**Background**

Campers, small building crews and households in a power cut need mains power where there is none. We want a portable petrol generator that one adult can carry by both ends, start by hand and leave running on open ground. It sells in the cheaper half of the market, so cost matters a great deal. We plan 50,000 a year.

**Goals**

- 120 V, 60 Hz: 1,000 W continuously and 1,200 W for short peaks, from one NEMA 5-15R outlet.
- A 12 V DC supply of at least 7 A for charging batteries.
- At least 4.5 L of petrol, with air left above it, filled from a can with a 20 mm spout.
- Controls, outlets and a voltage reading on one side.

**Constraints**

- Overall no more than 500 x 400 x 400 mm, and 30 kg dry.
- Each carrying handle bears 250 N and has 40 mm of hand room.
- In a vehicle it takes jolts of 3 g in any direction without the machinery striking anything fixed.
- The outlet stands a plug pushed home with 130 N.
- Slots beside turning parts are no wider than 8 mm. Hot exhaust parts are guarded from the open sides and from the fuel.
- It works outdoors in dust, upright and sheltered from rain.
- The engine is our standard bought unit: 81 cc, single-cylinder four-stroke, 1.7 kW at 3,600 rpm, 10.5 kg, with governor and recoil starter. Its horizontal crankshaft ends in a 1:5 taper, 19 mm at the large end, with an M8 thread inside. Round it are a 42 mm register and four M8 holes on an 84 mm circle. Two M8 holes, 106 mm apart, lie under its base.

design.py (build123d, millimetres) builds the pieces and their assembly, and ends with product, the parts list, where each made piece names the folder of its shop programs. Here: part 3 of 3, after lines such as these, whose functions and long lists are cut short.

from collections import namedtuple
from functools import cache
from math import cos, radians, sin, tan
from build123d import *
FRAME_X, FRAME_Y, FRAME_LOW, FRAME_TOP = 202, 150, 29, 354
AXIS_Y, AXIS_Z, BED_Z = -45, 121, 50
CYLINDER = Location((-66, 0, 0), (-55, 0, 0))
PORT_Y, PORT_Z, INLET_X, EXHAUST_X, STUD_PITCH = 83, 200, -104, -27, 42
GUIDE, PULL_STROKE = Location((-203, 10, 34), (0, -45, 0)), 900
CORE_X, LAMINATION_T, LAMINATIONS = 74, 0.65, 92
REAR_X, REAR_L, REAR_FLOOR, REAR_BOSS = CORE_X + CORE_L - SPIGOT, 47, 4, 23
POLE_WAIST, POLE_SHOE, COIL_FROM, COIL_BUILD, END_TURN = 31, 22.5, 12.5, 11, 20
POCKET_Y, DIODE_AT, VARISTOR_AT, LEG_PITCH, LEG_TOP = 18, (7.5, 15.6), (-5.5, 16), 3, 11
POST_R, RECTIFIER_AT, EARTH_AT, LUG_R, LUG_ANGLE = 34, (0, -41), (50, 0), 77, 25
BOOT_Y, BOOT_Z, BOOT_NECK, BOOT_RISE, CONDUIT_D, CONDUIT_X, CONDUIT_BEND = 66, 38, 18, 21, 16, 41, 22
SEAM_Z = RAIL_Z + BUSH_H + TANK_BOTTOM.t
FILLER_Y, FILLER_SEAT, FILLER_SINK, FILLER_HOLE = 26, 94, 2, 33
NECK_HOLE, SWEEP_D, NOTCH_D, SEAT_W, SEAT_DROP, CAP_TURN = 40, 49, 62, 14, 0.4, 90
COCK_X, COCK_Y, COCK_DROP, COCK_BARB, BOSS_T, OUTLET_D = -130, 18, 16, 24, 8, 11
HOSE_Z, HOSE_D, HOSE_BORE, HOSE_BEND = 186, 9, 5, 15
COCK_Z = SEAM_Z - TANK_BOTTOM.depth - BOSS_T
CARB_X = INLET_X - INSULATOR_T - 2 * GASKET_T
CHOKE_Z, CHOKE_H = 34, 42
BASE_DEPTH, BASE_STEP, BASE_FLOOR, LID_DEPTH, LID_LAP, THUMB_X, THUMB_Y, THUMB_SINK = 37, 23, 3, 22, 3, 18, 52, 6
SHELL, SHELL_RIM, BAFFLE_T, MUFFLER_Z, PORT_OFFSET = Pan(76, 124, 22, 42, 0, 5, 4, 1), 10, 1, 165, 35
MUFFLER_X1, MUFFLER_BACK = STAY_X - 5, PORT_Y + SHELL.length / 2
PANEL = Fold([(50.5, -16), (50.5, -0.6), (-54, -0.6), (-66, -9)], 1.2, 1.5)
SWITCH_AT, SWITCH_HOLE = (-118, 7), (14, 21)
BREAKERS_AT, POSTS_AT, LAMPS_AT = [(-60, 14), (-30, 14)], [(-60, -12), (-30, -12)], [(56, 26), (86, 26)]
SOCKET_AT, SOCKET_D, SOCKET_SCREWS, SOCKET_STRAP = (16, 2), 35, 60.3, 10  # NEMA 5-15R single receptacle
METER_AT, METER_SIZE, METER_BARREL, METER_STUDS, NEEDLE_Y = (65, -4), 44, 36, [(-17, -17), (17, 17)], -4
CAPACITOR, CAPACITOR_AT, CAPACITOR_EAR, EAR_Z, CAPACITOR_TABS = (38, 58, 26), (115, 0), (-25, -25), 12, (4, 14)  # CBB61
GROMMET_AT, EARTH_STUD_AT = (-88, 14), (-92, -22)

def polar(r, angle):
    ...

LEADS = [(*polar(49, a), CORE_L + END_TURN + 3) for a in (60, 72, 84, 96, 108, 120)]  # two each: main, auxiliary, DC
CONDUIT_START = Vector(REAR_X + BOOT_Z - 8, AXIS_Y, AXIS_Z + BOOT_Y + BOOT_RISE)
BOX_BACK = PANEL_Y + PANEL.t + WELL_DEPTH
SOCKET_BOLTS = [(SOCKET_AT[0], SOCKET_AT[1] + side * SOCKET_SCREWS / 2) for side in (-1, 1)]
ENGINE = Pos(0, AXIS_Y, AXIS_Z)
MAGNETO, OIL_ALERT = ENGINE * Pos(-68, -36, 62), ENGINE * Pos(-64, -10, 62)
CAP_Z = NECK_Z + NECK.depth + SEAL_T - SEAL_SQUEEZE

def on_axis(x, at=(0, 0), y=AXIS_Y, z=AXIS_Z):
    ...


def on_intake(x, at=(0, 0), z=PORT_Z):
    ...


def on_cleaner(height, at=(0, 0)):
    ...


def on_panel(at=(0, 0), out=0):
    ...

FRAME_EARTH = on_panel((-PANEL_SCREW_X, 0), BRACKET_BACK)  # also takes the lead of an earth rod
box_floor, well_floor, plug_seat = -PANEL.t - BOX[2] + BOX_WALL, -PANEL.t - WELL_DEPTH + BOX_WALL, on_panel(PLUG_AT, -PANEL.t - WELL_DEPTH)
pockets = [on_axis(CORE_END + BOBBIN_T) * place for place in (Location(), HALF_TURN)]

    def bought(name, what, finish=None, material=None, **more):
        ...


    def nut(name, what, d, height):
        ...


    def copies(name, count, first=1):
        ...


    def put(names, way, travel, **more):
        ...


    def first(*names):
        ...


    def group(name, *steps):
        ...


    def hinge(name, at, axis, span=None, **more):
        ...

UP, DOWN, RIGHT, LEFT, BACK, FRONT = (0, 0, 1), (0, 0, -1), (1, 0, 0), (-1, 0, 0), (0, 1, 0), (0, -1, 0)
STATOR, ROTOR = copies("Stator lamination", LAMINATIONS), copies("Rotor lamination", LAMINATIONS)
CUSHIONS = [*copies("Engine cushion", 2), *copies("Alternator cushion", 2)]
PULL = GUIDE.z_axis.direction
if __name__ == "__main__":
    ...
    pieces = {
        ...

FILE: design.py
        **bought("Lamp nut", "ISO4035 M10x1"), **nut("Breaker nut", "round panel nut M10x1", 10, 8),
    }

    welds = [
        *[(piece, "Frame tube-1") for piece in ("Splice tube-1", "Engine cross member-1", "Alternator cross member-1", *copies("Tank rail", 2), *copies("Panel bracket", 2), *copies("Foot sleeve", 4))],  # MIG
        *[(f"Rail nut-{k + 1}", f"Tank rail-{k // 2 + 1}") for k in range(4)],  # projection welds
        *[(f"Bracket nut-{k + 1}", f"Panel bracket-{k % 2 + 1}") for k in range(4)],  # projection welds
        ("Tank top-1", "Tank bottom-1"), ("Filler neck-1", "Tank top-1"), ("Outlet nut-1", "Tank bottom-1"),  # fuel-tight seams, all round
        ("Cap lock-1", "Vent cup-1"), ("Vent cup-1", "Fuel cap-1"),  # spot welds
        *[(stud, "Panel-1") for stud in copies("Panel stud", 3)], ("Frame earth stud-1", "Panel bracket-1"), ("Stay stud-1", "Muffler outlet shell-1"),  # stud welds
        *[(piece, "Exhaust pipe-1") for piece in copies("Exhaust flange", 2)], *[(piece, "Muffler inlet shell-1") for piece in ("Muffler flange-1", *copies("Shield nut", 2, 3))],  # MIG
        ("Muffler inlet shell-1", "Muffler baffle-1"), ("Muffler outlet shell-1", "Muffler baffle-1"),  # seam welds
        *[(piece, "Muffler outlet shell-1") for piece in ("Tail pipe-1", *copies("Shield nut", 2))],  # MIG
        *zip(STATOR, STATOR[1:]), *zip(ROTOR, ROTOR[1:]),  # TIG, in the notches along each stack, which is gauged to its height
    ]
    joins = [
        *[[a, b, "weld"] for a, b in welds],
        *[[piece, "Rotor shaft-1", "press"] for piece in (*ROTOR, "Rotor fan-1", "Bearing inner ring-1")],  # core and fan on knurls
        *[[insert, "Air cleaner base-1", "press"] for insert in copies("Cleaner insert", 2)],  # knurled and set with heat
        ["Stator winding-1", STATOR[0], "tie"],  # wound round the whole stack and varnished
        *[[wound, end, "tie"] for wound in copies("Field coil", 2) for end in copies("Rotor bobbin", 2)],
        *[[part, "Rotor bobbin-2", "glue"] for part in (*copies("Diode", 2), *copies("Varistor", 2))],  # potted in epoxy
        *[[name, name.split()[0] + " cross member-1", "snap"] for name in CUSHIONS],  # buttoned in like grommets
        *[[sleeve, name, "press"] for sleeve, name in zip(copies("Cushion sleeve", 4), CUSHIONS)], ["Strainer-1", "Strainer mesh-1", "overmould"],
        *[[band, "Fuel hose-1", "clamp"] for band in copies("Hose clip", 2)],
        ["Engine switch-1", "Panel-1", "snap"], ["Grommet-1", "Electrical box-1", "snap"], ["Voltmeter cover-1", "Voltmeter-1", "press"],
        ["Strainer-1", "Tank top-1", "rests"],
        ["Conduit-1", "Lead boot-1", "press"], ["Conduit-1", "Loom plug-1", "clamp"], ["Loom plug-1", "Loom socket-1", "snap"], ["Loom socket-1", "Electrical box-1", "snap"],
    ]

    order = [
        group("front rail", first("Tank rail-1"), put(copies("Rail nut", 2), DOWN, 25)),
        group("rear rail", first("Tank rail-2"), put(copies("Rail nut", 2, 3), DOWN, 25)),
        group("left bracket", first("Panel bracket-1"), put(["Bracket nut-1", "Bracket nut-3", "Frame earth stud-1"], BACK, 15)),
        group("right bracket", first("Panel bracket-2"), put(["Bracket nut-2", "Bracket nut-4"], BACK, 15)),
        group("frame", first("Frame tube-1"), put("Splice tube-1", BACK, 30), put(copies("Foot sleeve", 4), DOWN, 25), put("@front rail", FRONT, 45), put("@rear rail", BACK, 45),
              put(["Engine cross member-1", "Alternator cross member-1"], DOWN, 30), put("@left bracket", FRONT, 30), put("@right bracket", FRONT, 30)),
        group("upper tank", first("Tank top-1"), put("Filler neck-1", UP, 20)),
        group("lower tank", first("Tank bottom-1"), put("Outlet nut-1", DOWN, 15)),

        group("cock", first("Fuel cock-1", "Fuel cock lever-1"), put("Cock nut-1", UP, 45)),
        group("tank", first("@upper tank"), put("@lower tank", DOWN, 20), put("@cock", DOWN, 45)),
        group("strainer", first("Strainer mesh-1"), put("Strainer-1", DOWN, 40)),
        group("vent", first("Vent cup-1"), put("Cap lock-1", DOWN, 15), put("Vent pad-1", UP, 15)),
        group("cap", first("Fuel cap-1"), put("@vent", DOWN, 15), put("Cap seal-1", DOWN, 15)),
        group("pipe", first("Exhaust pipe-1"), put("Exhaust flange-1", LEFT, 10), put("Exhaust flange-2", RIGHT, 40)),
        group("inlet half", first("Muffler inlet shell-1"), put("Muffler flange-1", LEFT, 10), put("Shield nut-3", DOWN, 10), put("Shield nut-4", UP, 10)),
        group("outlet half", first("Muffler outlet shell-1"), put(["Tail pipe-1", *copies("Shield nut", 2)], RIGHT, 20), put("Stay stud-1", BACK, 15)),
        group("muffler", first("@inlet half"), put("Muffler baffle-1", RIGHT, 10), put("@outlet half", RIGHT, 10)),
        group("stator", first(STATOR[0]), *[put(leaf, RIGHT, 2) for leaf in STATOR[1:]], {"put": ["Stator winding-1"], "in_place": "wound"}),
        group("rotor core", first(ROTOR[0]), *[put(leaf, RIGHT, 2) for leaf in ROTOR[1:]], put("Rotor bobbin-1", LEFT, 5), put("Rotor bobbin-2", RIGHT, 5)),
        group("rotor", first("Rotor shaft-1"), put("Rotor fan-1", RIGHT, 150), put("@rotor core", RIGHT, 115),
              {"put": copies("Field coil", 2), "in_place": "wound"}, put([*copies("Diode", 2), *copies("Varistor", 2)], RIGHT, 30),
              put(["Bearing inner ring-1", "Bearing outer ring-1"], RIGHT, 15)),
        group("cleaner", first("Air cleaner base-1"), put(copies("Cleaner insert", 2), LEFT, 12)),
        group("loom", first("Conduit-1"), put("Loom plug-1", FRONT, 15)),
        group("fuel line", first("Fuel hose-1"), put("Hose clip-1", UP, 12), put("Hose clip-2", BACK, 12)),
        group("power unit", first("Engine-1", "Engine shroud-1", "Starter handle-1", "Oil cap-1", "Spark plug cap-1", "Magneto socket-1", "Oil alert unit-1", "Crankshaft-1"),
              put(copies("Intake stud", 2), LEFT, 20), put(copies("Exhaust stud", 2), RIGHT, 20),
              put("Front housing-1", RIGHT, 45), put(copies("Housing bolt", 4), RIGHT, 100), put("@rotor", RIGHT, 70), put("@stator", RIGHT, 115),
              put("Rear housing-1", RIGHT, 60), put(copies("Stator bolt", 4), RIGHT, 130), put("Rotor bolt-1", RIGHT, 180),
              put(["Rectifier-1", "Alternator earth lug-1", "Lead boot-1"], RIGHT, 30), put("Earth lock washer-1", RIGHT, 30),
              put(["Rectifier screw-1", "Earth screw-1"], RIGHT, 30),
              put("End cover-1", RIGHT, 25), put(copies("Cover washer", 2), RIGHT, 15), put(copies("Cover screw", 2), RIGHT, 15), put("@loom", LEFT, 12),
              put("Intake gasket-1", LEFT, 70), put("Intake spacer-1", LEFT, 70), put("Intake gasket-2", LEFT, 70), put(["Carburettor-1", "Choke lever-1"], LEFT, 70),
              put("Intake gasket-3", LEFT, 20), put("@cleaner", LEFT, 60), put(copies("Cleaner collar", 2), LEFT, 40),
              put(copies("Intake nut", 2), LEFT, 40), put("Air cleaner grid-1", LEFT, 20), put("Foam element-1", LEFT, 20), put("Air cleaner lid-1", LEFT, 20),
              put(copies("Thumb bolt", 2), LEFT, 35), put("@fuel line", FRONT, 15),
              put("Exhaust gasket-1", RIGHT, 20), put("@pipe", RIGHT, 20), put(copies("Exhaust nut", 2), RIGHT, 15), put("Exhaust gasket-2", RIGHT, 35),
              put("@muffler", RIGHT, 140), put(copies("Muffler bolt", 2), LEFT, 15), put("Muffler stay-1", BACK, 15), put("Stay bolt-1", RIGHT, 20), put("Stay nut-1", BACK, 15)),
        group("box", first("Electrical box-1"), put("Capacitor-1", FRONT, 45), put("Capacitor screw-1", FRONT, 45), put(["Grommet-1", "Loom socket-1"], BACK, 10)),
        group("panel", first("Panel-1"), put(copies("Panel stud", 3), BACK, 15), put("Stud washer-2", BACK, 15), put("Panel earth lug-1", BACK, 15), put("Stud nut-3", BACK, 15),
              put(["Engine switch-1", "Switch rocker-1"], FRONT, 30), put(["Voltmeter-1", "Voltmeter cover-1", "Voltmeter needle-1"], FRONT, 30),
              put(["Minus post-1", "Plus post-1", "Pilot lamp-1", "Oil lamp-1"], FRONT, 30), put([*copies("Post washer", 2), *copies("Lamp nut", 2), *copies("Meter nut", 2)], BACK, 30),
              put(copies("Post nut", 2), BACK, 30), put(["DC breaker-1", "AC breaker-1", "Socket-1"], BACK, 30),
              put([*copies("Breaker nut", 2), *copies("Socket screw", 2)], FRONT, 20), put("@box", BACK, 40),
              put(copies("Box collar", 2), BACK, 45), put(copies("Stud nut", 2), BACK, 45)),
        first("@frame"), put(copies("Foot", 4), DOWN, 10), put(copies("Foot bolt", 4), UP, 40), put(copies("Foot nut", 4), DOWN, 20),
        put(CUSHIONS, UP, 10), put(copies("Cushion sleeve", 4), UP, 30), {"put": ["@power unit"], "path": [[0, 0, 18], [-430, 0, 0]]},
        put(copies("Cushion washer", 4), DOWN, 15), put(copies("Cushion bolt", 4), DOWN, 50), put(copies("Leg nut", 2), UP, 12),  # 20 N m, steel on metal all through
        {"put": ["Heat shield-1"], "path": [[21, 0, 0], [0, 130, 0]]}, put(copies("Shield washer", 2), RIGHT, 15), put(copies("Shield screw", 2), RIGHT, 15),
        put("Shield washer-3", DOWN, 15), put("Shield screw-3", DOWN, 15), put("Shield washer-4", UP, 15), put("Shield screw-4", UP, 15),
        put("@panel", FRONT, 60), put(copies("Panel screw", 4), FRONT, 15), put("Stud washer-1", BACK, 14), put("Frame earth lug-1", BACK, 14), put("Frame earth nut-1", BACK, 14),
        put(copies("Tank bush", 4), UP, 10), put(copies("Tank spacer", 4), UP, 10), put("@tank", UP, 160), put(copies("Tank washer", 4), UP, 10),
        put(copies("Tank bolt", 4), UP, 25), put("@strainer", UP, 60),
        put("@cap", UP, 20, turn={"at": [0, FILLER_Y, CAP_Z], "axis": UP, "angle": CAP_TURN}),
    ]

    def spot(place, *xyz):
        return (place * Pos(*xyz)).position

    def wire(colour, *points, d=2.2, body="frame"):
        ways = [(points[min(k + 1, len(points) - 1)] - points[max(k - 1, 0)]).normalized() for k in range(len(points))]
        return {"d": d, "finish": f"{colour} plastic", "through": [[body, point, way] for point, way in zip(points, ways)]}

    def tab(at, x, y, depth):
        """The way to a terminal behind the panel."""
        return [spot(on_panel(at), x, y, z) for z in (well_floor + 7, -depth)]

    def lead(k):
        x, y, z = LEADS[k]
        return [spot(on_axis(CORE_X), x, y, z), spot(on_axis(CORE_X), x, y - 2, z + 6)]

    def bridge(x, y):
        """From the rear housing's upper window to a rectifier terminal."""
        side = 2 * x + y / 3
        return [spot(on_axis(REAR_X + REAR_L), *q) for q in ((side, 36, -2), (side, 22, 9), (side, -18, 11), (x + x / 2, RECTIFIER_AT[1] + y + 5, 11), (x, RECTIFIER_AT[1] + y, 11))]

    def loom(k):
        """One of seven cores, through the boot, the conduit and its own pair of contacts in the connector into the box."""
        a, b = polar(2.6 if k else 0, 60 * k)
        x, z, bend = REAR_X + BOOT_Z, CONDUIT_START.Z + a, (CONDUIT_BEND + b) * cos(radians(45))
        return [Vector(x + a, AXIS_Y + b, AXIS_Z + BOOT_Y - 13), Vector(x + a, AXIS_Y + b, AXIS_Z + BOOT_Y), Vector(x + a - 1, AXIS_Y + b, z - 5), Vector(x - 8, AXIS_Y + b, z),
                Vector(CONDUIT_X + CONDUIT_BEND, AXIS_Y + b, z), Vector(CONDUIT_X + CONDUIT_BEND - bend, AXIS_Y - CONDUIT_BEND + bend, z),
                *[Vector(CONDUIT_X - b, y, z) for y in (AXIS_Y - CONDUIT_BEND, BOX_BACK + 20, BOX_BACK + 6, BOX_BACK - 7)], Vector(CONDUIT_X - b, BOX_BACK - 13, z + 2 * a)]

    def through_grommet(x, y):
        return [spot(on_panel(GROMMET_AT), x, y, well_floor + z) for z in (-9, -3, 2)]

    def engine_wire(k):
        return [spot(MAGNETO, 7 * k, 0, 10), spot(MAGNETO, 5 * k - 4, 0, 24), *through_grommet(*polar(1.8, 90 - 90 * k))]

    live, neutral, earth = tab(SOCKET_AT, 9, 4, 27), tab(SOCKET_AT, -9, 4, 27), [spot(on_panel(EARTH_STUD_AT), *q) for q in ((16, 12, box_floor + 5), (13, 0, -20), (13, 0, -PANEL.t - 1.6))]
    meter_a, meter_b, stop = tab(METER_AT, -8, 0, 25), tab(METER_AT, 8, 0, 25), tab(SWITCH_AT, 0, 5, 22)
    capacitor = [[spot(on_panel(CAPACITOR_AT), -CAPACITOR[0] / 2 - x, y, box_floor + z) for x, z in ((22, 4), (7, EAR_Z))] for y in CAPACITOR_TABS]
    cables = [  # their crimped blade terminals are left off
        wire("black", *lead(0), *loom(0), *tab(BREAKERS_AT[1], 7, 0, 29)), wire("black", *tab(BREAKERS_AT[1], -7, 0, 29)[::-1], *live),
        wire("white", *lead(1), *loom(1), *neutral),
        wire("black", *live[::-1], *meter_a), wire("white", *neutral[::-1], *meter_b),
        wire("black", *meter_a[::-1], *tab(LAMPS_AT[0], -2.5, 0, 23)), wire("white", *meter_b[::-1], *tab(LAMPS_AT[0], 2.5, 0, 23)),
        wire("yellow", *lead(2), *loom(2), *capacitor[0]), wire("yellow", *lead(3), *loom(3), *capacitor[1]),
        wire("brown", *lead(4), *bridge(-9, 9)), wire("brown", *lead(5), *bridge(9, -9)),
        wire("red", *bridge(9, 9)[::-1], *loom(4), *tab(BREAKERS_AT[0], 7, 0, 29)), wire("red", *tab(BREAKERS_AT[0], -7, 0, 29)[::-1], *tab(POSTS_AT[1], 0, 0, 12)),
        wire("blue", *bridge(-9, -9)[::-1], *loom(5), *tab(POSTS_AT[0], 0, 0, 12)),
        wire("green", *[spot(on_axis(REAR_X + REAR_L, EARTH_AT), *q) for q in ((0, 12, 0.8), (-6, 22, 3), (-22, 36, -6))], *loom(6), *earth),
        wire("green", *earth[::-1], *tab(SOCKET_AT, 0, -10, 27)),
        wire("green", *earth[::-1], *through_grommet(0, -2)[::-1], *[spot(FRAME_EARTH, *q) for q in ((45, 6, -42), (18, 0, -26), (13, 0, -1.6))]),
        wire("black", *engine_wire(-1), *stop), wire("green", *tab(SWITCH_AT, 0, -5, 22)[::-1], *earth),  # off earths the magneto
        wire("yellow", *engine_wire(0), *tab(LAMPS_AT[1], -2.5, 0, 23)), wire("blue", *engine_wire(1), *tab(LAMPS_AT[1], 2.5, 0, 23)),  # the oil alert unit feeds the lamp
        wire("black", spot(OIL_ALERT, -4, -9, 6), spot(MAGNETO, 0, 6, 6), d=5),  # the engine's own three-core lead
        *[wire("brown", *[spot(place, *q) for q in ((COIL_FROM + 5 + x, 10, COIL_BUILD), (COIL_FROM, 14 + x, COIL_BUILD + 2.5), (DIODE_AT[0] + x, DIODE_AT[1], LEG_TOP))], d=1, body="rotor")
          for place in pockets for x in (-LEG_PITCH / 2, LEG_PITCH / 2)],  # the ends of each field coil, across its diode
        *[wire("brown", *[spot(place, *q) for q in ((DIODE_AT[0] + x, DIODE_AT[1], LEG_TOP), (0, DIODE_AT[1] + x, LEG_TOP + 1.5), (VARISTOR_AT[0] + x, VARISTOR_AT[1], LEG_TOP))], d=1, body="rotor")
          for place in pockets for x in (-LEG_PITCH / 2, LEG_PITCH / 2)],  # and on to its varistor
        wire("black", *[spot(ENGINE * CYLINDER, *q) for q in ((0, 70, 138), (-5, 68, 118), (-28, 52, 95), (-42, 40, 90))], d=6),  # ignition lead
        {**wire("grey", spot(ENGINE, -92, 14, 104), spot(on_intake(CARB_X), 18, 25, 9), d=1.5), "finish": "steel"},  # governor link
        {"d": 4, "finish": "white plastic", "through": [["frame", spot(ENGINE * GUIDE, 0, 0, -14), PULL], ["starter", spot(ENGINE * GUIDE, 0, 0, -10), PULL]]},  # starter rope
    ]

    product = {
        "name": "Portable petrol generator, 1,200 W", "yearly": 50000, "pieces": pieces, "joins": joins, "order": order, "cables": cables,
        "bodies": {
            "frame": ["Frame tube-1"],
            "rotor": ["Crankshaft-1", "Rotor shaft-1", "Rotor fan-1", "Rotor bolt-1", "Bearing inner ring-1", *ROTOR, *copies("Rotor bobbin", 2), *copies("Field coil", 2), *copies("Diode", 2), *copies("Varistor", 2)],
            "starter": ["Starter handle-1"], "cap": ["Fuel cap-1", "Vent cup-1", "Vent pad-1", "Cap lock-1", "Cap seal-1"], "cock": ["Fuel cock lever-1"],
            "choke": ["Choke lever-1"], "switch": ["Switch rocker-1"], "needle": ["Voltmeter needle-1"]},
        "joints": [
            hinge("rotor", ENGINE.position, RIGHT),
            {"name": "starter", "type": "slide", "on": "frame", "moves": "starter", "at": (ENGINE * GUIDE).position, "axis": PULL, "range": [0, PULL_STROKE],
             "holds_by": "hand"},  # its rope ends the stroke; it turns the crank by pawls and is drawn back by a spring, all in the engine
            hinge("cap", (0, FILLER_Y, CAP_Z), UP, [0, CAP_TURN], holds_by=["Cap lock-1", "Filler neck-1"]),  # shut at 0; at the other stop it lifts out through the notches
            hinge("cock", (COCK_X, COCK_Y, COCK_Z - COCK_DROP), RIGHT, [0, 90], holds_by=["Fuel cock lever-1", "Fuel cock-1"]),
            hinge("choke", (CARB_X - CHOKE_Z, PORT_Y, PORT_Z), UP, [0, 70], holds_by=["Choke lever-1", "Carburettor-1"]),
            hinge("switch", on_panel(SWITCH_AT).position, RIGHT, [0, 20], holds_by=["Switch rocker-1", "Engine switch-1"]),
            hinge("needle", on_panel(METER_AT, 6).position + Vector(0, 0, NEEDLE_Y), BACK, [0, 90], holds_by="load")],  # the voltage moves it against a hairspring
        "stops": [{"joint": "cap", "at": at, "between": ["Vent cup-1", "Filler neck-1"]} for at in (0, CAP_TURN)],
        "bends": [["Cap lock-1", "Filler neck-1"]],
        "show": [{"move": {"cock": 90, "switch": 20}, "seconds": 1}, {"move": {"starter": 400, "rotor": 720}, "seconds": 1},
                 {"move": {"starter": 0, "rotor": 1800, "needle": 72}, "light": True, "seconds": 1.5}, {"move": {"rotor": 5400, "choke": 70}, "seconds": 2.5, "steady": True}],
        "spec": {
            "volts": 120, "watts": 1200, "size": [438, 350, 365], "grams": 26000, "hot": {"Exhaust pipe-1": 450, "Muffler inlet shell-1": 350},
            "loads": [{"on": "Frame tube-1", "newtons": 250, "way": UP, "at": [FRAME_X, 0, FRAME_TOP]},
                      {"on": "Panel-1", "newtons": 130, "way": BACK, "at": on_panel(SOCKET_BOLTS[0]).position}],  # a plug pushed home
            "flows": [
                {"of": "petrol", "bar": 0.02, "in": [0, 0, SEAM_Z], "out": [COCK_X, PORT_Y - 10, HOSE_Z], "open": {"cock": 90}, "shut": {"cock": 0}, "bore": 4},
                {"of": "air", "bar": 0, "in": spot(on_cleaner(BASE_STEP - 8), 0, 0, 0), "out": [INLET_X + 10, PORT_Y, PORT_Z], "open": {"choke": 70}, "bore": 4},
                {"of": "exhaust gas", "bar": 0.1, "in": [EXHAUST_X - 10, PORT_Y, PORT_Z], "out": [MUFFLER_X1 - 10, PORT_Y, MUFFLER_Z - PORT_OFFSET], "bore": 5}]},
    }
